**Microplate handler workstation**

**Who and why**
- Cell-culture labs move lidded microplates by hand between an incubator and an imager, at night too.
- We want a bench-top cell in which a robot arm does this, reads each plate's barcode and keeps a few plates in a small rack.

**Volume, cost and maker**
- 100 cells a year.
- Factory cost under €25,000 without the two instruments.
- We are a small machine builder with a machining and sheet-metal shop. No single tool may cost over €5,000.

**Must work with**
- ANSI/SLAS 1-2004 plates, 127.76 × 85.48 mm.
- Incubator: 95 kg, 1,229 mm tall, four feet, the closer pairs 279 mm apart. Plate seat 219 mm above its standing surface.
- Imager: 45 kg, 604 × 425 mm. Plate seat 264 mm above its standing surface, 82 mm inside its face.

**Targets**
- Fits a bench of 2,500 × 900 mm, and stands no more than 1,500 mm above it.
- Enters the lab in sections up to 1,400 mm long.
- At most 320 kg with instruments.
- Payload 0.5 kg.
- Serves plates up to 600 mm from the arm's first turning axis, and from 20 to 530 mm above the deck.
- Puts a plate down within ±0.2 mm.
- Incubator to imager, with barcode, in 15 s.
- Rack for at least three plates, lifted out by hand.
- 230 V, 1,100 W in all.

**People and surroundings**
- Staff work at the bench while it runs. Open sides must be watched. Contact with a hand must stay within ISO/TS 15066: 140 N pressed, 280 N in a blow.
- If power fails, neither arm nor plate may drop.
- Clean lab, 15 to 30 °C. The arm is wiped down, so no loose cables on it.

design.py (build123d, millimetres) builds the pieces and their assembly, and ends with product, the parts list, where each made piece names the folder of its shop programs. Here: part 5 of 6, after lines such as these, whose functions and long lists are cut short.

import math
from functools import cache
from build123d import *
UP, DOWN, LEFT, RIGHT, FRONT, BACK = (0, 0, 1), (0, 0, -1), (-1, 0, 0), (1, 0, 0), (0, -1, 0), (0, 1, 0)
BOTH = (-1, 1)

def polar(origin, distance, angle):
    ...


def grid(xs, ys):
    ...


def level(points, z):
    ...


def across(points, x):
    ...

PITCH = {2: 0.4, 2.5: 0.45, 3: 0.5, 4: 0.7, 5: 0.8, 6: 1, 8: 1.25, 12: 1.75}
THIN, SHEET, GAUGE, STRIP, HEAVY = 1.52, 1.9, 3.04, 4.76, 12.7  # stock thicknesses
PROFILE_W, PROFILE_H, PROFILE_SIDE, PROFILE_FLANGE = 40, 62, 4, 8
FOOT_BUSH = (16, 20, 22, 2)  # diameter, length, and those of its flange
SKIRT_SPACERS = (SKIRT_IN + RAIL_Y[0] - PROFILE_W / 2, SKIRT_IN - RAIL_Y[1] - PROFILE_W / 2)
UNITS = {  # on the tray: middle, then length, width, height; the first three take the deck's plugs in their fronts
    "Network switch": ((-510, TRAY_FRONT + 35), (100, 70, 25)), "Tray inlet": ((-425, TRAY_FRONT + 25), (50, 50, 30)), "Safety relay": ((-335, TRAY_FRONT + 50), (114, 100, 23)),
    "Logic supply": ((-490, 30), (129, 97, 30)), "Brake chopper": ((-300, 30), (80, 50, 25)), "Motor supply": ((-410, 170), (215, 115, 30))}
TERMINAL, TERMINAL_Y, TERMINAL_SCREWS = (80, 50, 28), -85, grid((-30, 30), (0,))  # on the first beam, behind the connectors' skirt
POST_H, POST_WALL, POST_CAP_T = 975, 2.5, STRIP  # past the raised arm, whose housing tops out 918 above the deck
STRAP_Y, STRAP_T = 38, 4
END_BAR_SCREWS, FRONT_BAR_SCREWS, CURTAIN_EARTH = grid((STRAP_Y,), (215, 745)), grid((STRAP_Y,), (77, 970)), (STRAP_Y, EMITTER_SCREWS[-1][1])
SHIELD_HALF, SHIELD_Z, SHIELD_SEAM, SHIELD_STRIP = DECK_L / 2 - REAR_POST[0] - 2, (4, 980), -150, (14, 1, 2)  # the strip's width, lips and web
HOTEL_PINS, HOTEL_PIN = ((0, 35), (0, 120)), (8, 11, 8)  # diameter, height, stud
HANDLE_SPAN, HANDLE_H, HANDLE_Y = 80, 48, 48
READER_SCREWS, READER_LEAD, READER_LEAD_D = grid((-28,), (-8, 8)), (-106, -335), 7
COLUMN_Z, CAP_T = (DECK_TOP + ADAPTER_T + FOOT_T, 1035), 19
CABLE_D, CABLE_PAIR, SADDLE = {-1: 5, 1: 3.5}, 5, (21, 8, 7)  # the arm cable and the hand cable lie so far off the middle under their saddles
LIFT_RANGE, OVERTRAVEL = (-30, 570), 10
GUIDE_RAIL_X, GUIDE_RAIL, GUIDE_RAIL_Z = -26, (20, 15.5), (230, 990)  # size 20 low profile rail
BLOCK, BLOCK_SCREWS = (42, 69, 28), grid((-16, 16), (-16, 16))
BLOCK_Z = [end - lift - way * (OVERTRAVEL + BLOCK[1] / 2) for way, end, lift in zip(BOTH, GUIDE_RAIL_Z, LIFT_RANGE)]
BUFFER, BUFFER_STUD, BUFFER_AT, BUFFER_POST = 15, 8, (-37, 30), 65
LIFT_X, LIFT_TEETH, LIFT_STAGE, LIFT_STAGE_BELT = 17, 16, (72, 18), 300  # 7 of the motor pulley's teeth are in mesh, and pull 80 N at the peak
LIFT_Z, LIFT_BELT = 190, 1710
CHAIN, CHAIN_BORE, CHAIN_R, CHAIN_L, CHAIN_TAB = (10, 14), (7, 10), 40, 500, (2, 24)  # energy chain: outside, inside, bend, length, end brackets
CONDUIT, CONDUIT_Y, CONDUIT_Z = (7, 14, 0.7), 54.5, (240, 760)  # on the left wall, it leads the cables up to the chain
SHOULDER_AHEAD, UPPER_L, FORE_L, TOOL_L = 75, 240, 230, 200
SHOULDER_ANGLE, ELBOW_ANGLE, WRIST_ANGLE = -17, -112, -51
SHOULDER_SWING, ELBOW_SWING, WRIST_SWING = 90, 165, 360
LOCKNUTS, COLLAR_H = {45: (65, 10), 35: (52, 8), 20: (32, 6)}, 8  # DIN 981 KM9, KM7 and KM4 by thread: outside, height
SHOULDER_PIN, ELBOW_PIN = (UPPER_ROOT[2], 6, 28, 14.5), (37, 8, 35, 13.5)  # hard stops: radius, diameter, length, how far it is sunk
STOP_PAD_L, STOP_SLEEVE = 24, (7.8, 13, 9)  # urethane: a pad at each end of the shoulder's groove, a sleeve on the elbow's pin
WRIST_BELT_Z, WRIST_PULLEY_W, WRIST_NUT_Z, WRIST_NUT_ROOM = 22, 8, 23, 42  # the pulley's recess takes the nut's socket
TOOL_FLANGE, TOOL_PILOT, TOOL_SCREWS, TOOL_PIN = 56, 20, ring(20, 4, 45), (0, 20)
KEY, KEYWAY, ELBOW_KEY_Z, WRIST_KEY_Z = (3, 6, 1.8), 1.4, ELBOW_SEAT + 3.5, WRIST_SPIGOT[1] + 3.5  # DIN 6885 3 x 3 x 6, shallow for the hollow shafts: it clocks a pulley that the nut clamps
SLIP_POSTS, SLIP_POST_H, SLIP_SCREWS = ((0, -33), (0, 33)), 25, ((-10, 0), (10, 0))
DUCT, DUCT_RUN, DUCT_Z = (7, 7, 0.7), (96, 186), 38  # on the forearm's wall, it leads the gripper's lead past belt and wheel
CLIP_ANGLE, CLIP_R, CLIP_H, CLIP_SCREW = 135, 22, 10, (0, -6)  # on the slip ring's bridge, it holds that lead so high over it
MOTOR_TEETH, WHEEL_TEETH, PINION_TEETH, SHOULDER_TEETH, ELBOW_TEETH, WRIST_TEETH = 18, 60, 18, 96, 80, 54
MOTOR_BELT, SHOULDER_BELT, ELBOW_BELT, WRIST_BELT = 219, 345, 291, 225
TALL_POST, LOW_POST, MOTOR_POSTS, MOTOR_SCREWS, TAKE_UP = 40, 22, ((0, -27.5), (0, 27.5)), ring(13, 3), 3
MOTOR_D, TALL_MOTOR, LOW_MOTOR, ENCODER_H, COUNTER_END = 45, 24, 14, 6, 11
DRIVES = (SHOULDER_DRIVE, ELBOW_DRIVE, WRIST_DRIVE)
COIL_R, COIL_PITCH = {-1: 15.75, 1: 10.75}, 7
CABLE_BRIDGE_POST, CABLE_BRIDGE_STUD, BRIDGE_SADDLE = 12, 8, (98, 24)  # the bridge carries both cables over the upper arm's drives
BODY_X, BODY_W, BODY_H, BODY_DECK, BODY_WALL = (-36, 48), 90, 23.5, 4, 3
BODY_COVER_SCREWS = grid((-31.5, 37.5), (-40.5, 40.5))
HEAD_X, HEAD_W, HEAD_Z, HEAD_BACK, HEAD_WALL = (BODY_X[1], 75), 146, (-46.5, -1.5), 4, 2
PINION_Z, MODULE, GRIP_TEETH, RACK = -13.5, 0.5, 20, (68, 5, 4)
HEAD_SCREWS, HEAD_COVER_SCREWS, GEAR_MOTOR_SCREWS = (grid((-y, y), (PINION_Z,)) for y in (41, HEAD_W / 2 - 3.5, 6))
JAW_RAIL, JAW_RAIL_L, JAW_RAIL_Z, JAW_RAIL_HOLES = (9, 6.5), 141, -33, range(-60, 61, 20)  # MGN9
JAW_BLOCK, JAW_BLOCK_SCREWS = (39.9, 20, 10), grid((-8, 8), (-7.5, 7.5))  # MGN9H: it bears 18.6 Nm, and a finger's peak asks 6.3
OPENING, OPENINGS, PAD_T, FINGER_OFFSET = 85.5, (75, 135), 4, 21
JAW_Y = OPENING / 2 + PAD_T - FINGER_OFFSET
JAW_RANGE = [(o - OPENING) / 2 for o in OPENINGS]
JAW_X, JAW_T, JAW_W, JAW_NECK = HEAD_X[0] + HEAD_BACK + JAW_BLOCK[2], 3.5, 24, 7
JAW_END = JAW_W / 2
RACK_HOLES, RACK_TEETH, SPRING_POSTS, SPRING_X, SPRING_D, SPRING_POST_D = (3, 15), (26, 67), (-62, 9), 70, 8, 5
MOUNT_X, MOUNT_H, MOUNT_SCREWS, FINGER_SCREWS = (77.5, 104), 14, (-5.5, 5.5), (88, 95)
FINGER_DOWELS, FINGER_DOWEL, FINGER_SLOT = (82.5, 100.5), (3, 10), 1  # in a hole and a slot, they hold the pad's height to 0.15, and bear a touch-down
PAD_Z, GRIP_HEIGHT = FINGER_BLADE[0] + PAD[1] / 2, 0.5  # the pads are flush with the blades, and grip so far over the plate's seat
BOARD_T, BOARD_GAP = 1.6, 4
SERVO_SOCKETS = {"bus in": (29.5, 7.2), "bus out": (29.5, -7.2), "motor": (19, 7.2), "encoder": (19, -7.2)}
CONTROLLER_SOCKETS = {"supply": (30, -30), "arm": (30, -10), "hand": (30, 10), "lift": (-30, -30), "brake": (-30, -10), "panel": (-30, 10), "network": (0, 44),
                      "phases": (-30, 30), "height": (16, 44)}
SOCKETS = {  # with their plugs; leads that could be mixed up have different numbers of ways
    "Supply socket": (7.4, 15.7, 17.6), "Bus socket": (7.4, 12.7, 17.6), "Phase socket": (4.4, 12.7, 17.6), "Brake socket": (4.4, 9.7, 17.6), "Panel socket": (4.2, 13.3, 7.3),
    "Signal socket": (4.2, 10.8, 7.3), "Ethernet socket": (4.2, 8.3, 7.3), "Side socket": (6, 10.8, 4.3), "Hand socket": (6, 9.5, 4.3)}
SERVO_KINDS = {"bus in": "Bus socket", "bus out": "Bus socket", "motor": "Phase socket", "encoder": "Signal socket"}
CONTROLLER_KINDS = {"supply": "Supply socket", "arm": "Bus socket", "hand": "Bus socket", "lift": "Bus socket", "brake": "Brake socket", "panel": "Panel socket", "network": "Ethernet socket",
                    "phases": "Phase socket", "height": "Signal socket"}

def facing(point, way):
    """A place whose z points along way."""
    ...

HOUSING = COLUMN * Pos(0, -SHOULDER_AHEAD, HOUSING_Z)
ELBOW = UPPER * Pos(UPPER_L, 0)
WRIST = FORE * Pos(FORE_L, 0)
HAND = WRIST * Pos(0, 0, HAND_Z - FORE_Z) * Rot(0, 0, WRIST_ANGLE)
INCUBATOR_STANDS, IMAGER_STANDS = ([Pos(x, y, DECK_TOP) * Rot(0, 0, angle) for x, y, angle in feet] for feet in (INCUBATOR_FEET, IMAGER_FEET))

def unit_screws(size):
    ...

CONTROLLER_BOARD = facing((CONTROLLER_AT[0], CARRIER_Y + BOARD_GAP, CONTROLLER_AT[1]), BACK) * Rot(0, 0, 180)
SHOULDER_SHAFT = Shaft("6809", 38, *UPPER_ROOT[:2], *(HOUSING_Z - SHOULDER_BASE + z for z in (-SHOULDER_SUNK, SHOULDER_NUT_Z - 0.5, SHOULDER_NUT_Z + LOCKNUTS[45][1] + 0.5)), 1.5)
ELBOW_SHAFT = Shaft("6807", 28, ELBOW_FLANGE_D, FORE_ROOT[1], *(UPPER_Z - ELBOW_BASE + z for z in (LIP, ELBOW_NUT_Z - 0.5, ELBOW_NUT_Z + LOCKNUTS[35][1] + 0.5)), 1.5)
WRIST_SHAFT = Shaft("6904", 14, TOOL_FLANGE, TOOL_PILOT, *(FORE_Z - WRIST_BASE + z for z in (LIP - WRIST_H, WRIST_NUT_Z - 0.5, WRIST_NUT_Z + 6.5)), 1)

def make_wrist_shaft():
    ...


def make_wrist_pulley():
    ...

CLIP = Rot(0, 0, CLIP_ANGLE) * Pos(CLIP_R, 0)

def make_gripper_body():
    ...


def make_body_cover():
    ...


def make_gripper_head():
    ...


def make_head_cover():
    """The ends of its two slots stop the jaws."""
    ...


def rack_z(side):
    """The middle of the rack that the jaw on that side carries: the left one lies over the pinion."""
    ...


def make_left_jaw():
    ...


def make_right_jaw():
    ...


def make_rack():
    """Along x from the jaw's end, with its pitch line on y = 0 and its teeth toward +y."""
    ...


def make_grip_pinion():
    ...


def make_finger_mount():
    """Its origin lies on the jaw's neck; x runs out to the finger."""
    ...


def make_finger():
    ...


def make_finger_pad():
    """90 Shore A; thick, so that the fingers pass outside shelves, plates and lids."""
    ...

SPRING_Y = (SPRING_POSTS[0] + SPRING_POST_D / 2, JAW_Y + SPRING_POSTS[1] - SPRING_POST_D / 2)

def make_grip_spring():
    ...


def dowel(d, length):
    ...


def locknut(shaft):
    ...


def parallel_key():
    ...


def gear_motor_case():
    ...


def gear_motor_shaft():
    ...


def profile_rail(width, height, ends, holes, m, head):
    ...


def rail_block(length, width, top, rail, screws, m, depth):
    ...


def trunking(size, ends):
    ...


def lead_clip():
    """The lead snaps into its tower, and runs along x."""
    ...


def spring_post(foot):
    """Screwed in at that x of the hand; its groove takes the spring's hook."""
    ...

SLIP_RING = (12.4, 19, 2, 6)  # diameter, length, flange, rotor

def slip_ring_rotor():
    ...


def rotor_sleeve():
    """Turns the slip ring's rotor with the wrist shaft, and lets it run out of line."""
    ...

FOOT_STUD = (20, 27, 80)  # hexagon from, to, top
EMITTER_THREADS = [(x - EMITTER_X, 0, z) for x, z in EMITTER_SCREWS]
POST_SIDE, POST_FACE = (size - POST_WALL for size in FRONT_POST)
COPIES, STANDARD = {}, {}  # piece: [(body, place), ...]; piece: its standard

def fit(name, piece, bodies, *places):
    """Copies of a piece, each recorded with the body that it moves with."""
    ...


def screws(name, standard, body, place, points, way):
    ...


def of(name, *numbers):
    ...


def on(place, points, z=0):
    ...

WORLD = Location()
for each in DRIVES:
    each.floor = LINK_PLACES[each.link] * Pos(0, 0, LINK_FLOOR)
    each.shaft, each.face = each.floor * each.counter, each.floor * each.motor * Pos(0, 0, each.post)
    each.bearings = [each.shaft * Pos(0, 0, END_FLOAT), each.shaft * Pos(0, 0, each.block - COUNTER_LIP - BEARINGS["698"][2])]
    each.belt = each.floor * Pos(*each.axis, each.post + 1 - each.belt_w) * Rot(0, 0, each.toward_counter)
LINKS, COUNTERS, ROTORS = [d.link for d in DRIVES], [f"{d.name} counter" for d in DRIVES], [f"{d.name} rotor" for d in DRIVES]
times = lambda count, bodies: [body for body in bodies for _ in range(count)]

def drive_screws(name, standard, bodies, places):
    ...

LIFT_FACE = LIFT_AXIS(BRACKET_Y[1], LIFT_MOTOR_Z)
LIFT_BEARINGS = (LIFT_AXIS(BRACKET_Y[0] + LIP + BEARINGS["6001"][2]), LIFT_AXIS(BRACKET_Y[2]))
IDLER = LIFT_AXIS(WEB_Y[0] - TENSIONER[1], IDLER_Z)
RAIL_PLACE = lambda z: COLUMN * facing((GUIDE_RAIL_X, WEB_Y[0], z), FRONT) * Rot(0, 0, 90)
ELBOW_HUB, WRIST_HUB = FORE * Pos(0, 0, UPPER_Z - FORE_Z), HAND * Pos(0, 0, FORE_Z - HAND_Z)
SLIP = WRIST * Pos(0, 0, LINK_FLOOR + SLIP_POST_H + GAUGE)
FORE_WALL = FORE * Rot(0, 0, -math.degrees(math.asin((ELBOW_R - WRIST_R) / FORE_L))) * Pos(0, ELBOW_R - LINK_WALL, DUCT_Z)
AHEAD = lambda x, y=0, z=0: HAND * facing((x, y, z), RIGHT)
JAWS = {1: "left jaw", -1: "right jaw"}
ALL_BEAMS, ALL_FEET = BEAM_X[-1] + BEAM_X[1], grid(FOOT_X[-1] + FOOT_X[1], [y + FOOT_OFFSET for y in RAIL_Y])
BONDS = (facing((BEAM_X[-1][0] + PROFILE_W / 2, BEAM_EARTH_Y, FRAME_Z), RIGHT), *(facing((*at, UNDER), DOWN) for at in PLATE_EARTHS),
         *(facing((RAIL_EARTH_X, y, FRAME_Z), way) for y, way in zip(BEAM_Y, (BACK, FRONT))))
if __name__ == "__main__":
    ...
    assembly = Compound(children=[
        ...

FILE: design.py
        *fit("Slip ring rotor", slip_ring_rotor(), "hand", SLIP),  # Slip ring rotor-1
        *fit("Rotor sleeve", rotor_sleeve(), "hand", SLIP),  # Rotor sleeve-1
        *screws("Slip ring screw", "ISO4762 M2x5", "forearm", SLIP, level(SLIP_SCREWS, SLIP_RING[2]), UP),  # Slip ring screw
        *fit("Lead duct", trunking(DUCT, DUCT_RUN), "forearm", FORE_WALL * facing((DUCT_RUN[0], -DUCT[0], 0), RIGHT)),  # Lead duct-1
        *fit("Lead clip", lead_clip(), "forearm", SLIP * CLIP),  # Lead clip-1
        *screws("Lead clip screw", "ISO7380 M3x6", "forearm", SLIP * CLIP, level([CLIP_SCREW], 3), UP),  # Lead clip screw-1

        *fit("Wrist shaft", make_wrist_shaft(), "hand", HAND),  # Wrist shaft-1
        *fit("Wrist pulley", make_wrist_pulley(), "hand", WRIST_HUB),  # Wrist pulley-1
        *fit("Shaft key", parallel_key(), "hand", WRIST_HUB * facing((WRIST_SHAFT.d / 2 - KEY[2], 0, WRIST_KEY_Z), RIGHT)),  # Shaft key-2
        *fit("Wrist locknut", locknut(WRIST_SHAFT), "hand", WRIST_HUB * Pos(0, 0, WRIST_NUT_Z)),  # Wrist locknut-1
        *fit("Tool pin", dowel(3, 8), "hand", HAND * Pos(*TOOL_PIN, -3)),  # Tool pin-1
        *fit("Gripper body", make_gripper_body(), "hand", HAND),  # Gripper body-1
        *screws("Tool screw", "ISO4762 M3x10", "hand", HAND, level(TOOL_SCREWS, -BODY_DECK), DOWN),  # Tool screw
        *fit("Body cover", make_body_cover(), "hand", HAND * Pos(0, 0, -BODY_H - THIN)),  # Body cover-1
        *screws("Body cover screw", "ISO7380 M3x8", "hand", HAND, level(BODY_COVER_SCREWS, -BODY_H - THIN), DOWN),  # Body cover screw
        *fit("Gripper head", make_gripper_head(), "hand", HAND),  # Gripper head-1
        *screws("Head screw", "ISO7380 M3x10", "hand", HAND, across(HEAD_SCREWS, HEAD_X[0] + HEAD_BACK), RIGHT),  # Head screw
        *fit("Head cover", make_head_cover(), "hand", AHEAD(HEAD_X[1])),  # Head cover-1
        *screws("Head cover screw", "ISO7380 M3x8", "hand", HAND, across(HEAD_COVER_SCREWS, HEAD_X[1] + THIN), RIGHT),  # Head cover screw
        *fit("Grip motor", gear_motor_case(), "hand", AHEAD(HEAD_X[0], 0, PINION_Z)),  # Grip motor-1
        *fit("Grip motor shaft", gear_motor_shaft(), "grip pinion", AHEAD(HEAD_X[0], 0, PINION_Z)),  # Grip motor shaft-1
        *screws("Grip motor screw", "ISO4762 M2x6", "hand", HAND, across(GEAR_MOTOR_SCREWS, HEAD_X[0] + HEAD_BACK), RIGHT),  # Grip motor screw
        *fit("Grip pinion", make_grip_pinion(), "grip pinion", AHEAD(JAW_X - RACK[1] - 0.4, 0, PINION_Z)),  # Grip pinion-1
        *fit("Jaw rail", profile_rail(*JAW_RAIL, (-JAW_RAIL_L / 2, JAW_RAIL_L / 2), JAW_RAIL_HOLES, 3, 3.5), "hand", AHEAD(HEAD_X[0] + HEAD_BACK, 0, JAW_RAIL_Z)),  # Jaw rail-1
        *screws("Jaw rail screw", "ISO4762 M3x6", "hand", HAND, across(grid(JAW_RAIL_HOLES, (JAW_RAIL_Z,)), HEAD_X[0] + HEAD_BACK + JAW_RAIL[1] - 3.5), RIGHT),  # Jaw rail screw

        *fit("Jaw block", rail_block(*JAW_BLOCK, JAW_RAIL, JAW_BLOCK_SCREWS, 3, 3), JAWS.values(), *(AHEAD(HEAD_X[0] + HEAD_BACK, s * JAW_Y, JAW_RAIL_Z) for s in JAWS)),  # Jaw block
        *fit("Left jaw", make_left_jaw(), JAWS[1], AHEAD(JAW_X, JAW_Y, JAW_RAIL_Z)),  # Left jaw-1
        *fit("Right jaw", make_right_jaw(), JAWS[-1], AHEAD(JAW_X, -JAW_Y, JAW_RAIL_Z)),  # Right jaw-1
        *drive_screws("Jaw screw", "ISO4762 M3x6", JAWS.values(), [p for s in JAWS for p in on(AHEAD(JAW_X, s * JAW_Y, JAW_RAIL_Z), JAW_BLOCK_SCREWS, JAW_T)]),  # Jaw screw
        *fit("Rack", make_rack(), JAWS.values(), *(AHEAD(JAW_X - RACK[1], s * (JAW_Y + JAW_END), PINION_Z + s * MODULE * GRIP_TEETH / 2) * Rot(0, 0, 90 + 90 * s) for s in JAWS)),  # Rack
        *drive_screws("Rack screw", "ISO4762 M2x8", JAWS.values(), [AHEAD(JAW_X + JAW_T, s * (JAW_Y + JAW_END - y), rack_z(s)) for s in JAWS for y in RACK_HOLES]),  # Rack screw
        *fit("Long spring post", spring_post(HEAD_X[0] + HEAD_BACK), "hand", AHEAD(HEAD_X[0] + HEAD_BACK, SPRING_POSTS[0], PINION_Z)),  # Long spring post-1
        *fit("Short spring post", spring_post(JAW_X + JAW_T), JAWS[1], AHEAD(JAW_X + JAW_T, JAW_Y + SPRING_POSTS[1], PINION_Z)),  # Short spring post-1
        *fit("Grip spring", make_grip_spring(), "hand", HAND * facing((SPRING_X, SPRING_Y[0], PINION_Z), BACK)),  # Grip spring-1
        *fit("Finger mount", make_finger_mount(), JAWS.values(), *(AHEAD(MOUNT_X[0], s * JAW_Y, JAW_RAIL_Z) * Rot(0, 0, 90 - 90 * s) for s in JAWS)),  # Finger mount
        *drive_screws("Mount screw", "ISO4762 M3x20", JAWS.values(), [AHEAD(MOUNT_X[0] + 14, s * JAW_Y + y, JAW_RAIL_Z) for s in JAWS for y in MOUNT_SCREWS]),  # Mount screw
        *fit("Finger", make_finger(), JAWS.values(), *(HAND * facing((0, s * (JAW_Y + FINGER_OFFSET) + STRIP * (s > 0), 0), FRONT) for s in JAWS)),  # Finger
        *drive_screws("Finger screw", "ISO7380 M3x12", JAWS.values(), [HAND * facing((x, s * (JAW_Y + FINGER_OFFSET + STRIP), JAW_RAIL_Z), (0, s, 0)) for s in JAWS for x in FINGER_SCREWS]),  # Finger screw
        *fit("Finger dowel", dowel(*FINGER_DOWEL), times(2, JAWS.values()), *(HAND * facing((x, s * (JAW_Y + FINGER_OFFSET + STRIP - FINGER_DOWEL[1]), JAW_RAIL_Z), (0, s, 0)) for s in JAWS for x in FINGER_DOWELS)),  # Finger dowel
        *fit("Finger pad", make_finger_pad(), JAWS.values(), *(HAND * facing((TOOL_L, s * OPENING / 2, PAD_Z), (0, s, 0)) for s in JAWS)),  # Finger pad
    ])

    # ------------------------------------------------------------ pieces

    ALUMINIUM, EXTRUSION, ALLOY_SHEET = "aluminium 6061-T6", "aluminium 6063-T6", "aluminium 5052-H32"
    SILVER, WHITE, RED, BLACK, SLATE, BLUE = "aluminium", "#ededee paint", "#e0261a paint", "black plastic", "#9aa3b8 paint", "#9cc3dc paint"
    MADE = {
        (ALUMINIUM, WHITE): ["Left plate", "Right plate", "Post foot", "Shield block", "Reader post", "Reader bracket"],
        (ALUMINIUM, SILVER): ["Hotel base", "Hotel upright", "Hotel shelf", "Hotel top", "Hotel guide", "Adapter plate", "Column foot", "Riser", "Riser shoe",
                              "Lift bracket", "Lift spacer", "Tensioner", "Carriage", "Shoulder housing", "Housing cap", "Shoulder spacer", "Shoulder pulley",
                              "Upper arm", "Elbow spacer", "Elbow pulley", "Tall block", "Low block", "Forearm", "Wrist housing", "Wrist spacer", "Wrist pulley",
                              "Gripper body", "Gripper head", "Left jaw", "Right jaw", "Finger mount", "Chain bracket", "Shoulder inner spacer", "Elbow inner spacer",
                              "Wrist inner spacer", "Shoulder collar"],
        (ALUMINIUM, RED): ["Column cap", "Upper rim", "Fore rim"],
        (EXTRUSION, SILVER): ["Left rail", "Right rail", "Cross beam", "Column"],
        (EXTRUSION, WHITE): ["Front left post", "Front right post", "Rear left post", "Rear right post"],
        (ALLOY_SHEET, WHITE): ["Front cap", "Front right cap", "Rear left cap", "Rear cap"],
        (ALLOY_SHEET, SILVER): ["Foot locator", "Foot clamp", "Imager stop", "Hatch cover", "Slot guard", "Side panel", "Board carrier", "Upper panel", "Fore panel",
                                "Motor plate", "Slip ring bridge", "Body cover", "Head cover", "Clamp cover", "Cable bridge"],
        ("steel DC01", WHITE): ["Left skirt", "Right skirt", "Connector skirt", "Button skirt"],
        ("galvanised steel DX51D", "zinc steel"): ["Tray", "Mains cover"], ("mild steel S235", "zinc steel"): ["Tie plate"],
        ("stainless steel 304", "stainless steel"): ["Lift cover", "Belt clamp", "Shoulder retainer", "Elbow retainer", "Finger"],
        ("steel C45", "blackened steel"): ["Lift shaft", "Shoulder shaft", "Elbow shaft", "Wrist shaft", "Tall countershaft", "Low countershaft", "Rack"],
        ("brass C360", "brass"): ["Grip pinion"],
        ("PC", "clear"): ["Shield", "Short shield"],
        ("rubber NBR", "#8d8d8d rubber"): ["Finger pad"],
        ("spring steel", "blackened steel"): ["Grip spring"],
        ("FR4", "green plastic"): ["Controller board", "Servo board", "Gripper board"],
    }

    def threads(male, m, points, way, depth, pitch=None):
        """Threads that begin at points of a face which looks along way."""
        return [{"male": male, "d": m, "pitch": pitch or PITCH[m], "from": list(p), "to": [a - depth * b for a, b in zip(p, way)]} for p in points]

    def bought(name, finish, material, grams=None, *screwed):
        return {"bought": name, "finish": finish, "material": material, **({"grams": grams} if grams else {}), **({"threads": sum(screwed, [])} if screwed else {})}

    def post_threads(length, stud):
        return threads(False, 4, [(0, 0, length)], UP, 10) + (threads(True, 4, ORIGIN, UP, stud) if stud else threads(False, 4, ORIGIN, DOWN, 10))

    ORIGIN, STEEL = [(0, 0, 0)], "steel"
    INCUBATOR, IMAGER = "automated CO2 incubator with cooling unit, 230 V 450 W, fused", "microplate cell imager, 230 V 150 W, fused"
    READER_NAME = "barcode reader 2 W, power over Ethernet"
    BREAKER, IDLER_NAME, SLIP_NAME = "thermal circuit breaker 250 V 6 A with its nut", f"idler pulley {LIFT_TEETH}-5M-12 on ball bearings", "capsule slip ring, 6 ways, 2 A"
    JAW_GUIDE, GRIP_MOTOR = f"miniature linear guide MGN9H, {JAW_RAIL_L} long, two blocks", "planetary gear motor 16 mm on ball bearings, 24 V 3 W, 84:1, with encoder"
    LIFT_SERVO, BRAKE_NAME = "flat brushless servo motor 48 V 200 W, 0.5 Nm, with multi-turn encoder", "spring-applied brake 24 V 8 W, 3.2 Nm, with its hub"
    CURTAIN_NAME, BEARING_NUT = "safety light curtain {}, resolution 14, range 6 m, 24 V 3 W", "slotted bearing nut KM{}, M{} x {}"
    LIFT_WHEEL = f"timing pulley {LIFT_STAGE[0]}-3GT-9 with a sprag freewheel of 9 Nm in its hub, bore 12 with a flat"
    SERVOS = {"Shoulder": (100, 0.2, TALL_MOTOR, 150), "Elbow": (60, 0.13, TALL_MOTOR, 140), "Wrist": (30, 0.06, LOW_MOTOR, 75)}  # W, Nm, length, g
    TRAY_NAMES = {"Tray inlet": ("IEC 60320 C14 inlet with mains filter in a covered box, 250 V 6 A", 120), "Motor supply": ("enclosed power supply 230 V to 48 V 350 W", 760),
                  "Logic supply": ("enclosed power supply 230 V to 24 V 100 W", 340), "Network switch": ("Ethernet switch, 5 ports with power over Ethernet, 24 V 8 W", 200),
                  "Safety relay": ("safety relay 24 V, five inputs of two channels, instant and 0.5 s delayed contacts 48 V 10 A, with plug-in terminals", 250),
                  "Brake chopper": ("shunt regulator 48 V 50 W", 140)}
    PULLEYS = {"Lift pulley": f"{LIFT_TEETH}-5M-12, bore 12", "Lift motor pulley": f"{LIFT_STAGE[1]}-3GT-9, bore 6",
               "Wide pinion": f"{PINION_TEETH}-3GT-12, bore 8", "Narrow pinion": f"{PINION_TEETH}-3GT-6, bore 8", "Counter wheel": f"{WHEEL_TEETH}-3GT-6, bore 8",
               "Motor pulley": f"{MOTOR_TEETH}-3GT-6, bore 5"}
    BELT_NAMES = {"Lift motor belt": f"{LIFT_STAGE_BELT}-3GT-9", "Lift belt": f"{LIFT_BELT}-5M-12, steel cord", "Motor belt": f"{MOTOR_BELT}-3GT-6",
                  "Shoulder belt": f"{SHOULDER_BELT}-3GT-12", "Elbow belt": f"{ELBOW_BELT}-3GT-12", "Wrist belt": f"{WRIST_BELT}-3GT-6"}
    STANDARD.update({"Foot locknut": "ISO4035 M12", "Earth nut": "ISO4032 M4", "Deck dowel": "ISO2338 6x20", "Foot dowel": "ISO2338 6x20",
                     "Leg dowel": "ISO2338 5x16", "Tool pin": "ISO2338 3x8", "Finger dowel": "ISO2338 3x10", "Socket nut": "ISO10511 M3", "Lift motor washer": "ISO7089 M4"})

    pieces = {name: {"folder": name.lower().replace(" ", "_"), "material": material, "finish": finish} for (material, finish), names in MADE.items() for name in names}
    pieces["Column"]["inside"] = "black paint"
    for name, shaft in (("Shoulder", SHOULDER_SHAFT), ("Elbow", ELBOW_SHAFT), ("Wrist", WRIST_SHAFT)):
        pieces[f"{name} shaft"]["threads"] = threads(True, shaft.d, [(0, 0, shaft.top)], UP, shaft.top - shaft.thread, shaft.pitch)
    for name, (watts, torque, length, grams) in SERVOS.items():
        motor = f"flat brushless servo motor 48 V {watts} W, {torque} Nm, with 17-bit multi-turn absolute encoder"
        pieces[f"{name} motor"] = bought(motor, "black paint", "aluminium", grams - 50, threads(False, 3, level(MOTOR_SCREWS, 0), UP, 6))
        pieces[f"{name} rotor"], pieces[f"{name} encoder"] = bought(motor, STEEL, STEEL, 50), bought(motor, BLACK, "PA6", 12)
    pieces |= {name: {"bought": standard, "finish": STEEL if standard.startswith("BEARING") else "stainless steel"} for name, standard in STANDARD.items()}
    pieces |= {name: bought(f"timing pulley {size} with a flat", SILVER, "aluminium") for name, size in PULLEYS.items()}
    pieces |= {name: bought(f"timing belt {size}", "black rubber", "rubber") for name, size in BELT_NAMES.items()}
    pieces |= {name: bought(label, "zinc steel", STEEL, grams, threads(False, 4, level(unit_screws(UNITS[name][1]), 0), DOWN, 7)) for name, (label, grams) in TRAY_NAMES.items()}
    for name, shaft in (("Shoulder", SHOULDER_SHAFT), ("Elbow", ELBOW_SHAFT), ("Wrist", WRIST_SHAFT)):
        thread = threads(False, shaft.d, ORIGIN, DOWN, LOCKNUTS[shaft.d][1], shaft.pitch)
        pieces[f"{name} locknut"] = bought(BEARING_NUT.format(shaft.d // 5, shaft.d, shaft.pitch), "blackened steel", STEEL, None, thread)
    for side, end, front in zip(BOTH, ("receiver", "emitter"), ("emitter", "receiver")):
        strap_threads = lambda screws: threads(False, 3, across(screws, -side * POST_SIDE), (-side, 0, 0), STRAP_T)
        pieces[f"End {end}"] = bought(CURTAIN_NAME.format(f"930, {end} with side straps"), BLACK, "aluminium", 900, strap_threads(END_BAR_SCREWS))
        pieces[f"Front {front}"] = bought(CURTAIN_NAME.format(f"930, slim {front} with side straps"), SILVER, "aluminium", 440, strap_threads(FRONT_BAR_SCREWS))
    pieces |= {
        "Levelling foot": bought("levelling foot M12 x 60, pad 50", "black paint", STEEL, 130, threads(True, 12, [(0, 0, FOOT_STUD[2])], UP, FOOT_STUD[2] - FOOT_STUD[1])),
        "Foot bush": bought("knurled press-in bush M12 x 20 with flange", "zinc steel", STEEL, None, threads(False, 12, [(0, 0, -FOOT_BUSH[3])], DOWN, FOOT_BUSH[1])),
        "Edge band": bought("self-adhesive edge band 12.7 x 1.5", "#e0261a plastic", "TPE"),
        "Front spacer": bought("hexagon spacer M4 x 50, male and female", "zinc steel", STEEL, None, post_threads(SKIRT_SPACERS[0], 6)),
        "Rear spacer": bought("hexagon spacer M4 x 65, male and female", "zinc steel", STEEL, None, post_threads(SKIRT_SPACERS[1], 4)),
        "Tall post": bought("hexagon spacer M4 x 40", "zinc steel", STEEL, None, post_threads(TALL_POST, 0)),
        "Low post": bought("hexagon spacer M4 x 22", "zinc steel", STEEL, None, post_threads(LOW_POST, 0)),
        "Bridge post": bought("hexagon spacer M4 x 25", "zinc steel", STEEL, None, post_threads(SLIP_POST_H, 0)),
        "Cable bridge post": bought("hexagon spacer M4 x 12, male and female", "zinc steel", STEEL, None, post_threads(CABLE_BRIDGE_POST, CABLE_BRIDGE_STUD)),
        "Buffer post": bought("hexagon spacer M4 x 65", "zinc steel", STEEL, None, post_threads(BUFFER_POST, 0)),
        "Foot clamp spacer": bought("spacer sleeve 5.3 x 10 x 9", "zinc steel", STEEL),
        **{name: bought(f"hardened dowel pin ISO 8734 {pin[1]} x {pin[2]}", STEEL, "hardened shaft steel") for name, pin in (("Stop pin", SHOULDER_PIN), ("Elbow stop pin", ELBOW_PIN))},
        "Stop pad": bought(f"urethane rubber strip 7 x 5 x {STOP_PAD_L}, 90 Shore A", "black rubber", "rubber"),
        "Stop sleeve": bought("urethane rubber sleeve 7.8 x 13 x 9, 90 Shore A", "black rubber", "rubber"),
        "Hotel pin": bought("tapered locating pin 8 with an M5 stud", "stainless steel", STEEL, None, threads(True, 5, ORIGIN, UP, HOTEL_PIN[2])),
        "Guide foot": bought("spacer 5.3 x 19 x 8", SILVER, "aluminium"), "Shield strip": bought("clip-on H profile for 6 mm sheet", "#8d8d8d plastic", "PVC"),
        "Energy chain": bought(f"energy chain 7 x 10, bend {CHAIN_R}, {CHAIN_L} long, with end brackets", BLACK, "PA6", 55),
        "Conduit": bought("self-adhesive cable trunking 7 x 14", BLACK, "PVC"), "Lead duct": bought("self-adhesive cable trunking 7 x 7", BLACK, "PVC"),
        "Lead clip": bought("stand-off clip for a 2.5 mm cable", BLACK, "PA6"),
        **{name: bought(f"grooved post for tension springs, M3, {name.split()[0].lower()}", STEEL, STEEL, None, threads(True, 3, ORIGIN, UP, 3.5)) for name in ("Long spring post", "Short spring post")},
        "Cable saddle": bought("saddle clamp for a 5 and a 3.5 mm cable", BLACK, "PA6"),
        "Curtain grommet": bought("cable grommet 13 x 12.7", BLACK, "TPE"), "Reader grommet": bought("split cable grommet 7 x 12.7", BLACK, "TPE"),
        "Column grommet": bought("cable grommet 30 x 38", BLACK, "TPE"), "Rotor sleeve": bought("rubber sleeve 5 x 14 x 5", "black rubber", "rubber NBR"),
        "Beam grommet": bought("cable grommet 25 x 40", BLACK, "TPE"), "Rail grommet": bought("cable grommet 25 x 40", BLACK, "TPE"),
        "Deck grommet": bought("cable grommet 25 x 12.7", BLACK, "TPE"), "Earth lock washer": bought("toothed lock washer DIN 6798 A 4.3", "zinc steel", STEEL),
        "Board spacer": bought("nylon spacer 3.2 x 6 x 4", "white plastic", "PA6"),
        "Shield washer": bought("large washer ISO 7093, size 4", STEEL, STEEL), "Counter washer": bought("large washer ISO 7093, size 4", STEEL, STEEL),
        "Lift washer": bought("large washer ISO 7093, size 5", STEEL, STEEL), "Shaft key": bought("parallel key DIN 6885 A 3 x 3 x 6", STEEL, STEEL),
        "Mains terminal": bought("covered terminal block 250 V 16 A, two circuits, with cord grips", "grey plastic", "PA6", 110),
        "Mains outlets": bought("IEC 60320 outlet strip, three C13, 250 V 10 A", BLACK, "PA6", 60),
        "Mains inlet": bought("IEC 60320 C14 inlet with switch and fuse, 250 V 10 A", BLACK, "PA6", 25),
        "Network socket": bought("RJ45 panel socket", "zinc steel", STEEL, 25),
        "Circuit breaker": bought(BREAKER, BLACK, "PA6", 12, threads(True, 12, ORIGIN, UP, 10, 1)),
        "Breaker nut": bought(BREAKER, STEEL, STEEL, None, threads(False, 12, ORIGIN, DOWN, 3, 1)),
        "Stop button": bought("emergency stop button 22 mm, two break contacts, 24 V", "#e0261a plastic", "PA6", 45, threads(True, 22, ORIGIN, UP, 12, 1)),
        "Reset button": bought("push button 22 mm, 24 V", "#2a62c8 plastic", "PA6", 30, threads(True, 22, ORIGIN, UP, 12, 1)),
        "Button nut": bought("panel nut M22 x 1", BLACK, "PA6", None, threads(False, 22, ORIGIN, DOWN, 5, 1)),
        "Power knob": bought("rotary switch M12 for run, off and service, 24 V", STEEL, STEEL, 60, threads(True, 12, ORIGIN, UP, 8, 1)),
        "Brake button": bought("push button M12, sunk in a guard tube, 24 V", STEEL, STEEL, 30, threads(True, 12, ORIGIN, UP, 8, 1)),
        "Service plug": bought("M12 panel socket with its plug", STEEL, STEEL, 40, threads(True, 12, ORIGIN, UP, 8, 1)),
        **{f"Curtain {end}": bought(CURTAIN_NAME.format(f"930, {end}"), BLACK, "aluminium", 900, threads(False, 3, EMITTER_THREADS, BACK, 4)) for end in ("emitter", "receiver")},
        "Hotel handle": bought("bow handle 80, M4", BLACK, "aluminium", None, threads(False, 4, level(grid((-HANDLE_SPAN / 2, HANDLE_SPAN / 2), (0,)), 0), DOWN, 10)),
        "Barcode reader": bought(READER_NAME, SLATE, "aluminium", 70, threads(False, 3, level(READER_SCREWS, 0), DOWN, 9)),
        **{f"Reader {part}": bought(READER_NAME, "#b01820 plastic", "acrylic") for part in ("window", "lamp")}, "Reader plug": bought(READER_NAME, BLACK, "PA6"),
        "Incubator cabinet": bought(INCUBATOR, WHITE, STEEL, 52000), "Incubator plinth": bought(INCUBATOR, SLATE, STEEL, 5000),
        "Incubator door": bought(INCUBATOR, WHITE, STEEL, 9000), "Incubator grip": bought(INCUBATOR, SLATE, "aluminium", 1100),
        "Incubator cooler": bought(INCUBATOR, WHITE, STEEL, 26000), "Incubator display": bought(INCUBATOR, BLACK, "acrylic"),
        "Incubator switch": bought(INCUBATOR, "#1f5a35 plastic", "PA6"), "Incubator alarm key": bought(INCUBATOR, "#e0261a plastic", "PA6"),
        "Incubator foot": bought(INCUBATOR, BLACK, "PA6", 80), "Incubator nest": bought(INCUBATOR, WHITE, "aluminium", 650),
        "Imager body": bought(IMAGER, WHITE, "aluminium", 38000), "Imager top": bought(IMAGER, BLUE, "ABS", 2200),
        "Imager tower": bought(IMAGER, WHITE, "aluminium", 2600), "Imager tower side": bought(IMAGER, BLUE, "ABS"),
        "Imager carrier": bought(IMAGER, "black paint", "aluminium", 2100), "Imager rail": bought(IMAGER, WHITE, STEEL), "Imager foot": bought(IMAGER, "black rubber", "rubber NBR"),
        "Guide rail": bought(f"profile rail, size 20 low, {GUIDE_RAIL_Z[1] - GUIDE_RAIL_Z[0]} long", STEEL, STEEL),
        "Rail block": bought("ball runner block, size 20 low", STEEL, STEEL, 240, threads(False, 5, level(BLOCK_SCREWS, BLOCK[2]), UP, 7)),
        "Buffer": bought("rubber buffer 15 x 15 with an M4 stud", "black rubber", "rubber NR", 5, threads(True, 4, ORIGIN, UP, BUFFER_STUD)),
        "Idler sleeve": bought(IDLER_NAME, STEEL, STEEL), "Idler": bought(IDLER_NAME, "black paint", "aluminium"),
        "Lift motor": bought(LIFT_SERVO, "black paint", "aluminium", 380),
        "Lift rotor": bought(LIFT_SERVO, STEEL, STEEL, 190), "Lift encoder": bought(LIFT_SERVO, BLACK, "PA6", 15),
        "Lift wheel": bought(LIFT_WHEEL, SILVER, "aluminium"), "Lift freewheel": bought(LIFT_WHEEL, STEEL, STEEL),
        "Height encoder": bought("multi-turn absolute magnetic encoder with a flange, RS-485, 24 V 0.5 W", BLACK, "aluminium", 55),
        "Encoder magnet": bought("magnet ring in a steel carrier 5.3 x 15, for a magnetic encoder", STEEL, STEEL),
        "Lift brake": bought(BRAKE_NAME, STEEL, STEEL, 380), "Brake hub": bought(BRAKE_NAME, STEEL, STEEL, 45),
        "Slip ring": bought(SLIP_NAME, BLACK, "PA6", 7), "Slip ring rotor": bought(SLIP_NAME, BLACK, "PA6", 3),
        "Grip motor": bought(GRIP_MOTOR, STEEL, STEEL, 40, threads(False, 2, level([(y, 0) for y, _ in GEAR_MOTOR_SCREWS], 0), UP, 4)),
        "Grip motor shaft": bought(GRIP_MOTOR, STEEL, STEEL, 3),
        "Jaw rail": bought(JAW_GUIDE, STEEL, STEEL), "Jaw block": bought(JAW_GUIDE, STEEL, STEEL, 26, threads(False, 3, level(JAW_BLOCK_SCREWS, JAW_BLOCK[2]), UP, 3)),
        **{f"{name} socket": bought(f"Micro-Fit 3.0 header and plug, {ways} ways, 8 A", BLACK, "PA6") for name, ways in (("Supply", 8), ("Bus", 6), ("Phase", 3), ("Brake", 2))},
        **{f"{name} socket": bought(f"JST GH header and plug, {ways} ways, upright", "white plastic", "PA6") for name, ways in (("Panel", 8), ("Signal", 6), ("Ethernet", 4))},
        **{f"{name} socket": bought(f"JST GH header and plug, {ways} ways, side entry", "white plastic", "PA6") for name, ways in (("Side", 6), ("Hand", 5))},
    }

    bodies = {}
    for name, copies in COPIES.items():
        for number, (body, _) in enumerate(copies, 1):
            bodies.setdefault(body, []).append(f"{name}-{number}")
    bodies["frame"] = []

    # ------------------------------------------------------------ joins and joints

    def pairs(first, second, how):
        """Each of the second copies takes an equal share of the first."""
        return [[copy, second[k * len(second) // len(first)], how] for k, copy in enumerate(first)]

    def point(place, *at):
        return list((place * Pos(*at or (0, 0, 0))).position)

    def heading(place, way=UP):
        return [round(v, 6) for v in (place * Pos(*way)).position - place.position]

    def hinge(name, carrier, body, place, *limits):
        return {"name": name, "type": "hinge", "on": carrier, "moves": body, "at": point(place), "axis": heading(place), **({"range": list(limits)} if limits else {})}

    def belted(follows, drive, follower, driver, name):
        return {"follows": follows, "drive": drive, "between": [follower, driver], "belt": name}

    BLOCKS, COUNTERSHAFTS = of("Tall block") + of("Low block"), of("Tall countershaft") + of("Low countershaft")
    PINIONS, JOINTS = of("Wide pinion") + of("Narrow pinion"), [d.name.title() for d in DRIVES]
    SOCKETS_ON = {**{f"Servo board-{k}": [*of("Bus socket", 2 * k - 1, 2 * k), *of("Phase socket", k), *of("Signal socket", k)] for k in range(1, 5)},
                  "Controller board-1": [*of("Bus socket", 9, 10, 11), "Supply socket-1", "Brake socket-1", "Panel socket-1", "Ethernet socket-1", "Phase socket-5", "Signal socket-5"],
                  "Gripper board-1": ["Hand socket-1", "Side socket-1"]}
    POSTS = ["Front left post-1", "Front right post-1", "Rear left post-1", "Rear right post-1"]
    CAPS = ["Front cap", "Front right cap", "Rear left cap", "Rear cap"]
    PLATES = ["Left plate-1", "Right plate-1"]
    joins = [  # screws and nuts on the moving bodies also take threadlocker, which isn't listed
        *pairs(of("Finger pad"), of("Finger"), "glue"), *pairs(PLATES, of("Edge band"), "glue"), ["Conduit-1", "Column-1", "glue"], ["Lead duct-1", "Forearm-1", "glue"],
        *pairs(of("Shield") + of("Short shield"), of("Shield strip"), "clamp"),
        *pairs(of("Incubator foot"), of("Left plate"), "rests"), *pairs(of("Imager foot") + of("Hotel base"), of("Right plate"), "rests"),
        *pairs(of("Deck dowel"), of("Right plate"), "press"), *pairs(of("Foot dowel"), of("Adapter plate"), "press"), *pairs(of("Leg dowel"), of("Carriage"), "press"),
        *pairs(of("Finger dowel"), of("Finger mount"), "press"),
        *pairs(of("Stop pin") + of("Elbow stop pin") + of("Tool pin"), ["Upper arm-1", "Forearm-1", "Wrist shaft-1"], "press"), *pairs(of("Stop pad"), of("Shoulder pulley"), "glue"),
        *pairs(of("Foot bush", *range(1, 5)), of("Left rail") * 2, "press"), *pairs(of("Foot bush", *range(5, 11)), of("Right rail") * 3, "press"),
        # Rings on the fast shafts sit on k5 seats, which are drawn at their nominal size
        *pairs(of("Lift bearing inner"), of("Lift shaft"), "press"), *pairs(of("Counter bearing inner"), COUNTERSHAFTS, "press"),
        *pairs(of("Counter bearing outer", 2, 4, 6), BLOCKS, "glue"),
        *pairs(of("Lift motor pulley") + of("Motor pulley"), [f"{name} rotor-1" for name in ("Lift", *JOINTS)], "glue"),
        ["Grip pinion-1", "Grip motor shaft-1", "glue"],
        *pairs(["Slip ring rotor-1", "Wrist shaft-1"], of("Rotor sleeve"), "press"), ["Stop sleeve-1", "Elbow stop pin-1", "press"],
        *pairs(of("Curtain grommet"), PLATES, "press"), *pairs(of("Reader grommet") + of("Column grommet"), ["Right plate-1", "Column foot-1"], "press"),
        *pairs(of("Beam grommet"), of("Cross beam"), "press"), *pairs(of("Rail grommet"), of("Left rail"), "press"), *pairs(of("Deck grommet"), PLATES, "press"),
        *(j for board, sockets in SOCKETS_ON.items() for j in pairs(sockets, [board], "solder")),
    ]

    # Each range is the joint's own; the controller keeps the arm off the column, the shield and the stations, and behind the light curtain.
    SHOULDER_RANGE = (-90 - SHOULDER_SWING - SHOULDER_ANGLE, -90 + SHOULDER_SWING - SHOULDER_ANGLE)
    joints = [
        {"name": "lift", "type": "slide", "on": "frame", "moves": "carriage", "at": point(RAIL_PLACE(BLOCK_Z[0])), "axis": UP, "range": LIFT_RANGE},
        hinge("shoulder", "carriage", "upper arm", HOUSING, *SHOULDER_RANGE),
        hinge("elbow", "upper arm", "forearm", ELBOW, -ELBOW_SWING - ELBOW_ANGLE, ELBOW_SWING - ELBOW_ANGLE),
        hinge("wrist", "forearm", "hand", WRIST, -WRIST_SWING - WRIST_ANGLE, WRIST_SWING - WRIST_ANGLE),
        *({"name": name, "type": "slide", "on": "hand", "moves": JAWS[side], "at": point(HAND, JAW_X, side * JAW_Y, JAW_RAIL_Z),
           "axis": heading(HAND, (0, side, 0)), "range": JAW_RANGE} for name, side in (("grip", 1), ("second jaw", -1))),
        hinge("lift shaft", "frame", "lift shaft", LIFT_BEARINGS[0]), hinge("lift rotor", "frame", "lift rotor", LIFT_FACE), hinge("idler", "frame", "idler", IDLER),
        *(hinge(body, d.link, body, d.shaft) for d, body in zip(DRIVES, COUNTERS)), *(hinge(body, d.link, body, d.face) for d, body in zip(DRIVES, ROTORS)),
        hinge("grip pinion", "hand", "grip pinion", AHEAD(JAW_X, 0, PINION_Z)),
    ]
    JAW_PER_DEGREE = math.pi * MODULE * GRIP_TEETH / 360
    couples = [
        # The carriage is no wheel: it is clamped to the belt's straight run, and rises 80 mm a turn of the pulley
        {"follows": "lift shaft", "drive": "lift", "ratio": 360 / (5 * LIFT_TEETH), "between": ["Lift pulley-1", "Carriage-1"], "belt": "Lift belt-1"},
        belted("lift rotor", "lift shaft", "Lift motor pulley-1", "Lift wheel-1", "Lift motor belt-1"),
        belted("idler", "lift shaft", "Idler-1", "Lift pulley-1", "Lift belt-1"),
        *(belted(body, d.name, small, f"{name} pulley-1", f"{name} belt-1") for body, d, small, name in zip(COUNTERS, DRIVES, PINIONS, JOINTS)),
        *(belted(*row) for row in zip(ROTORS, COUNTERS, of("Motor pulley"), of("Counter wheel"), of("Motor belt"))),
        {"follows": "grip pinion", "drive": "grip", "ratio": -1 / JAW_PER_DEGREE, "between": ["Grip pinion-1", "Rack-1"]},
        {"follows": "second jaw", "drive": "grip pinion", "ratio": -JAW_PER_DEGREE, "between": ["Rack-2", "Grip pinion-1"]},
    ]

    # ------------------------------------------------------------ order of assembly

    def put(name, *numbers, way=None, travel=30):
        """Copies come along their own z unless a way is given: one step for each direction."""
        ways = {}
        for number in numbers or range(1, len(COPIES[name]) + 1):
            ways.setdefault(tuple(way or heading(COPIES[name][number - 1][1])), []).append(f"{name}-{number}")
        return [{"put": copies, "from": list(each), "travel": travel} for each, copies in ways.items()]

    def screw_in(name, *numbers):
        return put(name, *numbers, travel=int(STANDARD[name].split("x")[-1]) + 2)

    def whole(copies, way=UP, travel=30):
        """The parts of one bought unit."""
        return [{"put": list(copies), "from": list(way), "travel": travel}]

    def named(label):
        return [copy for name, piece in pieces.items() if piece.get("bought") == label for copy in of(name)]

    def bearing(name, number, way, travel=40):
        return whole(of(f"{name} bearing outer", number) + of(f"{name} bearing inner", number), way, travel)

    def bearing_pair(name, way=UP, travel=40):
        spacers = [step for piece in (f"{name} spacer", f"{name} inner spacer") if piece in COPIES for step in put(piece, way=way, travel=travel)]
        return [*bearing(name, 1, way, travel), *spacers, *bearing(name, 2, way, travel)]

    def wound(name, *numbers):
        """Bands that are laid in place; the belts are endless and are slipped over their pulleys while these stand slack"""
        return [{"put": [copy], "in_place": "wound"} for copy in of(name, *numbers)]

    def group(name, way, travel, *steps):
        """Built aside, then brought in from way."""
        return [{"group": name, "steps": sum(steps, [])}, {"put": [f"@{name}"], "from": list(way), "travel": travel}]

    def run(first, count):
        return range(first, first + count)

    def board(copy, way, spacers=()):
        loaded = group(copy.lower(), way, 60, whole([copy], way), whole(SOCKETS_ON[copy], way))
        return [*put("Board spacer", *spacers), *loaded, *screw_in("Board screw", *spacers)] if spacers else loaded

    def frame_module(name, first):
        bolts = run(2 * first - 1, 6)
        return (put(name, 1), put("Cross beam", *run(first, 3), way=BACK), put(name, 2, way=BACK), screw_in("Frame bolt", *bolts, *(k + 12 for k in bolts)),
                put("Beam grommet", *bolts, travel=PROFILE_W + 2))

    def guard_post(k):
        """In a front post the end's bar comes down 5 aside, past the front bar's upper strap."""
        if k < 2:
            front, end = (("Front emitter-1", "End receiver-1"), ("Front receiver-1", "End emitter-1"))[k]
            inside, screwed = [*whole([front], UP, POST_H), {"put": [end], "path": [[5 * BOTH[k], 0, 0], [0, 0, POST_H]]}], run(13 + 4 * k, 4)
        else:
            inside, screwed = whole([f"Curtain {('emitter', 'receiver')[k - 2]}-1"], UP, POST_H), [*run(6 * k - 11, 6), 19 + k]
        return group(POSTS[k].lower(), UP, 30, whole([POSTS[k]]), inside, screw_in("Curtain screw", *screwed), put(CAPS[k]), screw_in("Post cap screw", *run(2 * k + 1, 2)))

    def shaft_key(k):
        """It comes down beside its shaft, and is pushed into its seat."""
        return [{"put": of("Shaft key", k), "path": [[2.5 * v for v in heading(COPIES["Shaft key"][k - 1][1])], [0, 0, 30]]}]

    def saddle(k):
        return [*put("Cable saddle", k, travel=70), *screw_in("Saddle screw", k)]

    def earth_stud(k):
        return [*screw_in("Earth stud", k), *put("Earth lock washer", k), *put("Earth nut", k)]

    def joint_drive(k):
        """A joint's board, countershaft and motor, from above into the open link."""
        name, pair, post = JOINTS[k], run(2 * k + 1, 2), ("Tall post", 2 * k + 1, 2 * k + 2) if k < 2 else ("Low post",)
        return [*board(f"Servo board-{k + 2}", UP, run(2 * k + 3, 2)),
                *group(COUNTERS[k], UP, 70, whole([COUNTERSHAFTS[k]]), bearing("Counter", 2 * k + 1, DOWN), bearing("Counter", 2 * k + 2, UP), whole([BLOCKS[k]], UP, 60),
                       whole([PINIONS[k]], UP, 40)),
                *screw_in("Counter screw", *pair), *put(*post, travel=70), *screw_in("Floor screw", *pair),
                *group(f"{name} motor unit".lower(), UP, 70, whole(named(pieces[f"{name} motor"]["bought"])), put("Motor plate", k + 1),
                       screw_in("Motor screw", *run(3 * k + 1, 3)), put("Motor pulley", k + 1)),
                *screw_in("Motor plate screw", *run(k + 1, 1 + (k == 2))), *(put("Cable bridge post", k + 1) if k < 2 else ())]

    def first_stage(*numbers):
        return [*put("Counter wheel", *numbers), *put("Counter washer", *numbers), *screw_in("Wheel screw", *numbers), *wound("Motor belt", *numbers)]

    def jaw_rail_screw(k, y):
        """The jaws' blocks are slid off the hole."""
        slide = math.copysign(1, y) * (abs(y) - JAW_Y + math.copysign(JAW_BLOCK[0] / 2 + 3.2, JAW_Y - abs(y)))
        return [step | {"aside": {f"Jaw block-{1 + (y < 0)}": [slide * v for v in heading(HAND, BACK)]}} for step in screw_in("Jaw rail screw", k)]

    OUT = heading(HAND, RIGHT)
    gripper = group(
        "gripper", DOWN, 70, put("Wrist shaft"), put("Tool pin", way=DOWN), put("Gripper body", way=DOWN), screw_in("Tool screw"),
        board("Gripper board-1", DOWN), screw_in("Gripper board screw"),
        group("head", OUT, 60, put("Gripper head"), whole(named(GRIP_MOTOR), heading(HAND, LEFT)), screw_in("Grip motor screw"), put("Grip pinion"),
              whole(named(JAW_GUIDE), OUT), *(jaw_rail_screw(*each) for each in enumerate(JAW_RAIL_HOLES, 1)), put("Long spring post"),
              group("right jaw unit", OUT, 30, put("Right jaw"), put("Rack", 2, way=heading(HAND, LEFT)), screw_in("Rack screw", 3, 4)),
              group("left jaw unit", OUT, 30, put("Left jaw"), put("Rack", 1, way=heading(HAND, LEFT)), screw_in("Rack screw", 1, 2), put("Short spring post")),
              screw_in("Jaw screw")),
        screw_in("Head screw"), put("Grip spring", way=OUT), put("Head cover"), screw_in("Head cover screw"), put("Finger mount"), screw_in("Mount screw"), put("Finger dowel", travel=12),
        *(group(f"finger {k}", heading(HAND, (0, side, 0)), 20, put("Finger", k), put("Finger pad", k, way=heading(HAND, (0, -side, 0)))) for k, side in ((1, 1), (2, -1))),
        screw_in("Finger screw"), put("Body cover", way=DOWN), screw_in("Body cover screw"))
    forearm = group(
        "forearm unit", DOWN, 70, put("Forearm"), saddle(2), put("Lead duct", way=UP), put("Bridge post", travel=50), screw_in("Floor screw", 7, 8), joint_drive(2),
        group("wrist bearings", DOWN, 20, put("Wrist housing"), bearing_pair("Wrist")), screw_in("Wrist housing screw"), gripper,
        shaft_key(2), put("Wrist pulley", travel=50), put("Wrist locknut"), wound("Wrist belt"), first_stage(3),
        put("Slip ring bridge"), screw_in("Bridge screw"), group("slip ring unit", UP, 45, whole(named(SLIP_NAME)), put("Rotor sleeve", way=DOWN)), screw_in("Slip ring screw"),
        put("Lead clip"), screw_in("Lead clip screw"), put("Elbow stop pin", travel=40), put("Elbow shaft", travel=40), screw_in("Flange screw", *run(7, 6)), put("Stop sleeve"),
        put("Fore rim", travel=80), put("Fore panel"), screw_in("Panel screw", *run(5, 4)))
    # The shoulder's pulley is laid over the shaft with the lower bearing and belted in the open link, and screwed to the housing from above once the arm hangs there.
    arm = group(
        "arm", DOWN, 95, put("Upper arm"), bearing_pair("Elbow"), put("Elbow retainer", travel=50), screw_in("Retainer screw"), joint_drive(0), joint_drive(1),
        saddle(1), put("Stop pin", travel=60), put("Shoulder shaft", travel=60), screw_in("Flange screw", *run(1, 6)), forearm,
        shaft_key(1), put("Elbow pulley", travel=50), put("Elbow locknut"), wound("Elbow belt"),
        group("padded pulley", UP, 95, put("Shoulder pulley"), put("Stop pad", way=DOWN), bearing("Shoulder", 1, UP), put("Shoulder spacer", travel=40)), put("Shoulder inner spacer", travel=80),
        wound("Shoulder belt"), first_stage(1, 2), put("Cable bridge"), screw_in("Cable bridge screw"), put("Cable saddle", 4, 5), screw_in("Short saddle screw"), put("Upper rim", travel=60))
    # The lift's bearings are pressed onto their shaft by their inner rings, and slide into the bracket with it.
    # The lift's drive is built and its motor's belt tensioned on the bench; the column is then lowered over it.
    lift_drive = group(
        "lift drive", UP, 30, put("Lift bracket"), group("lift spindle", BACK, 70, put("Lift shaft"), bearing_pair("Lift", BACK, 50)), put("Lift cover"), screw_in("Lift cover screw"),
        whole(named(LIFT_WHEEL), FRONT), put("Lift pulley"), whole(named(BRAKE_NAME), BACK), put("Lift washer"), put("Encoder magnet"), screw_in("Lift shaft screw"),
        put("Height encoder"), screw_in("Brake screw"),
        group("lift motor unit", BACK, 40, whole(named(LIFT_SERVO)), put("Lift motor pulley")), put("Lift motor washer", way=BACK, travel=70), screw_in("Lift motor screw"),
        wound("Lift motor belt"))
    through_hatch = [*put("Board carrier", way=BACK, travel=80), *screw_in("Carrier screw"), *board("Servo board-1", BACK, (1, 2)),
                     *board("Controller board-1", BACK, run(9, 4)), *put("Hatch cover", way=BACK), *screw_in("Hatch screw")]
    slide = group(
        "slide", UP, COLUMN_Z[1] - COLUMN_Z[0], put("Carriage"), put("Leg dowel"), put("Rail block", way=BACK), screw_in("Block screw"),
        put("Shoulder housing", way=FRONT), screw_in("Leg screw"),
        wound("Energy chain"), put("Chain bracket", way=LEFT), screw_in("Chain screw"))

    robot = group(
        "robot", UP, 40, put("Column foot"), put("Column grommet", travel=40), lift_drive, screw_in("Bracket screw"),
        put("Riser shoe"), screw_in("Shoe screw"), put("Buffer post"), screw_in("Buffer post screw"), put("Buffer", 1),
        group("railed column", UP, 360, put("Column"), put("Conduit", travel=COLUMN_Z[1] - CONDUIT_Z[0]), put("Guide rail", travel=70), screw_in("Rail screw")),
        screw_in("Column screw"), through_hatch, slide, screw_in("Chain bracket screw"),
        put("Tensioner", travel=70), screw_in("Tensioner screw"), whole(named(IDLER_NAME), UP, 60), screw_in("Idler screw"), wound("Lift belt"),
        put("Belt clamp", travel=35), put("Clamp screw", travel=40), put("Clamp cover"), screw_in("Clamp cover screw"),
        put("Slot guard"), put("Riser", travel=COLUMN_Z[1] - COLUMN_Z[0]), screw_in("Riser screw"),
        group("cap", UP, 30, put("Column cap"), put("Buffer", 2)), screw_in("Cap screw"), screw_in("Jack screw"),
        group("side fittings", LEFT, 30, put("Side panel"), put("Power knob"), put("Brake button"), put("Service plug")), screw_in("Side panel screw"),
        arm, bearing("Shoulder", 2, UP), put("Shoulder retainer"), screw_in("Shoulder pulley screw"), put("Shoulder collar"), put("Shoulder locknut"), saddle(3),
        put("Housing cap"), screw_in("Housing cap screw"), put("Upper panel"), screw_in("Panel screw", *run(1, 4)))
    left_top = group(
        "left top", UP, 30, put("Left plate"), put("Curtain grommet", 1, 2), guard_post(0), guard_post(2), screw_in("Post screw", *run(1, 6)),
        put("Shield block", 1), screw_in("Shield block screw", 1, 2))
    right_top = group(
        "right top", UP, 30, put("Right plate"), put("Curtain grommet", 3, 4), put("Reader grommet"), guard_post(1), guard_post(3), screw_in("Post screw", *run(7, 6)),
        put("Imager stop"), put("Foot locator", 5, 6), screw_in("Locator screw"), put("Shield block", 2, 3), screw_in("Shield block screw", *run(3, 4)),
        put("Hotel pin"), put("Guide foot"), put("Hotel guide"), put("Stop button", 2, travel=45), put("Button nut", 3, way=DOWN, travel=45),
        group("reader", UP, 30, put("Reader post"), put("Reader bracket"), screw_in("Reader bracket screw"), whole(named(READER_NAME)), screw_in("Reader screw")),
        screw_in("Station screw"))
    hotel = group(
        "hotel", UP, 30, put("Hotel base"), put("Hotel upright"), screw_in("Upright screw", *run(1, 4)), put("Hotel shelf", way=BACK), screw_in("Shelf screw"),
        group("hotel lid", UP, 30, put("Hotel top"), put("Hotel handle"), screw_in("Handle screw")), screw_in("Upright screw", *run(5, 4)))
    deck = group(
        "deck", UP, 30, *frame_module("Left rail", 1), group("right frame", RIGHT, 30, *frame_module("Right rail", 4)), put("Tie plate", way=DOWN), screw_in("Tie screw"),
        put("Rail grommet", travel=PROFILE_W + 2), put("Foot bush", way=DOWN),
        left_top, right_top, screw_in("Plate screw"), put("Deck grommet"), wound("Edge band"), put("Earth lock washer", *run(4, len(BONDS))), screw_in("Earth screw"),
        put("Mains terminal"), screw_in("Terminal screw"), group("electrics", DOWN, 50, put("Tray"), *map(put, UNITS), screw_in("Unit screw"), earth_stud(1)), screw_in("Tray screw"),
        *(group(f"foot {k}", DOWN, 30, put("Levelling foot", k), put("Foot locknut", k)) for k in run(1, len(ALL_FEET))),
        put("Front spacer"), put("Rear spacer"), *(put(name, k, way=way) for name in ("Left skirt", "Right skirt") for k, way in ((1, FRONT), (2, BACK))), screw_in("Skirt screw"),
        group("connectors", LEFT, 70, put("Connector skirt"), put("Mains outlets"), put("Mains inlet"), put("Network socket"), screw_in("Socket screw"), put("Socket nut"), earth_stud(2),
              put("Circuit breaker", travel=35), put("Breaker nut", way=RIGHT, travel=35)),
        group("buttons", RIGHT, 70, put("Button skirt"), put("Stop button", 1, travel=45), put("Reset button", travel=45), put("Button nut", 1, 2, way=LEFT, travel=45)),
        screw_in("End screw"), group("earthed cover", DOWN, 30, put("Mains cover"), earth_stud(3)), screw_in("Mains cover screw"))
    shield = [step for name in ("Shield", "Shield strip", "Short shield") for step in put(name, way=UP, travel=SHIELD_Z[1] + 10)]
    foot_clamps = [step for k, at in enumerate(INCUBATOR_STANDS, 1) for step in (
        *put("Foot clamp", k, way=heading(at, RIGHT), travel=60),
        {"put": of("Foot clamp screw", *run(2 * k - 1, 2)), "path": [[0, 0, 32], [60 * v for v in heading(at, RIGHT)]]})]
    order = sum((deck, put("Post foot"), screw_in("Post foot screw"), shield, put("Shield washer"), screw_in("Shield screw"),
                 put("Deck dowel"), put("Adapter plate"), screw_in("Adapter screw"), put("Foot dowel"), robot, screw_in("Foot screw"),
                 put("Foot locator", *run(1, 4)), whole(named(INCUBATOR)), put("Foot clamp spacer", travel=12), foot_clamps, whole(named(IMAGER)), hotel), [])

    # ------------------------------------------------------------ cables

    def bent(d, *legs):
        """Legs are (body, place, points); every corner is bent to a little over three diameters."""
        path = [(body, (place * Pos(*p)).position) for body, place, points in legs for p in points]
        ways = [(b[1] - a[1]).normalized() for a, b in zip(path, path[1:])]
        through = [(path[0][0], path[0][1], ways[0])]
        for (body, at), before, after in zip(path[1:], ways, ways[1:]):
            short = 3.2 * d * math.tan(math.radians(before.get_angle(after)) / 2)
            through += [(body, at - before * short, before), (body, at + after * short, after)] if short > 0.05 else [(body, at, after)]
        return [*through, (path[-1][0], path[-1][1], ways[-1])]

    def cable(d, colour, *runs):
        through = sum(runs, [])
        return {"d": d, "finish": f"{colour} rubber", "through": [[body, [round(v, 2) for v in at], [round(v, 3) for v in way]] for body, at, way in through]}

    def wire(d, colour, *legs):
        return cable(d, colour, bent(d, *legs))

    def coil(side, upper, top, lower, foot):
        """From one tail down to the next; all its turns share the joint's swing, but each is listed with the nearer body"""
        between, radius = top.inverse() * foot, COIL_R[side]
        drop = -between.position.Z
        turn = between.orientation.Z % 360 + 360 * round(drop / COIL_PITCH - 0.5)
        count, slope = round(turn / 45), math.degrees(math.atan(drop / radius / math.radians(turn)))
        places = [top * Rot(0, 0, turn * k / count) * Pos(0, -radius, CABLE_D[side] / 2 - drop * k / count) * Rot(0, slope, 0) for k in range(1, count)]
        return [(upper if 2 * k < count else lower, at.position, Vector(heading(at, RIGHT))) for k, at in enumerate(places)]

    def tail(end, side, beyond):
        """From a coil out through its saddle, and so far beyond."""
        way, y = math.copysign(1, end.along), side * CABLE_PAIR - end.aside
        return level([(0, -COIL_R[side]), (end.along - way * (SADDLE[1] / 2 + 1), y), (end.along + way * (SADDLE[1] / 2 + beyond), y)], CABLE_D[side] / 2)

    def fixed(d, colour, *points):
        return wire(d, colour, ("frame", WORLD, points))

    def plug(board_at, at, kind):
        """The top of a plug, in the frame that carries its board."""
        return tuple(point(board_at, *at, BOARD_T + SOCKETS[kind][2]))

    def servo_plug(board_at, name):
        return plug(board_at, SERVO_SOCKETS[name], SERVO_KINDS[name])

    def control_plug(name):
        return plug(CONTROLLER_BOARD, CONTROLLER_SOCKETS[name], CONTROLLER_KINDS[name])

    def behind(at, y):
        return at[0], y, at[2]

    def above(at, z):
        return at[0], at[1], z

    def beside(drive, at, radius, z):
        """A point at that radius from a motor's axis, on the side of at."""
        return (*polar(drive.motor_at, radius, math.degrees(math.atan2(at[1] - drive.motor_at[1], at[0] - drive.motor_at[0]))), z)

    def unit(name, side, x=0):
        """A plug or terminal in the front or the back of a unit on the tray."""
        (x0, y0), size = UNITS[name]
        return x0 + x, y0 + side * size[1] / 2, ON_TRAY

    def service_loop(name, x, y, aside, z):
        """Out of a unit's front and back again: slack for the tray to come out until its plugs show."""
        start = unit(name, -1, x)
        return start, behind(start, y), (aside, y, z)

    def terminal(x, z):
        return x, TERMINAL_Y + TERMINAL[0] / 2, z

    def cord(z, y, level_z):
        """From the mains terminal into the first beam's rear duct."""
        return terminal(CORD_X, z), (CORD_X, 130, z), (CORD_X, y, level_z)
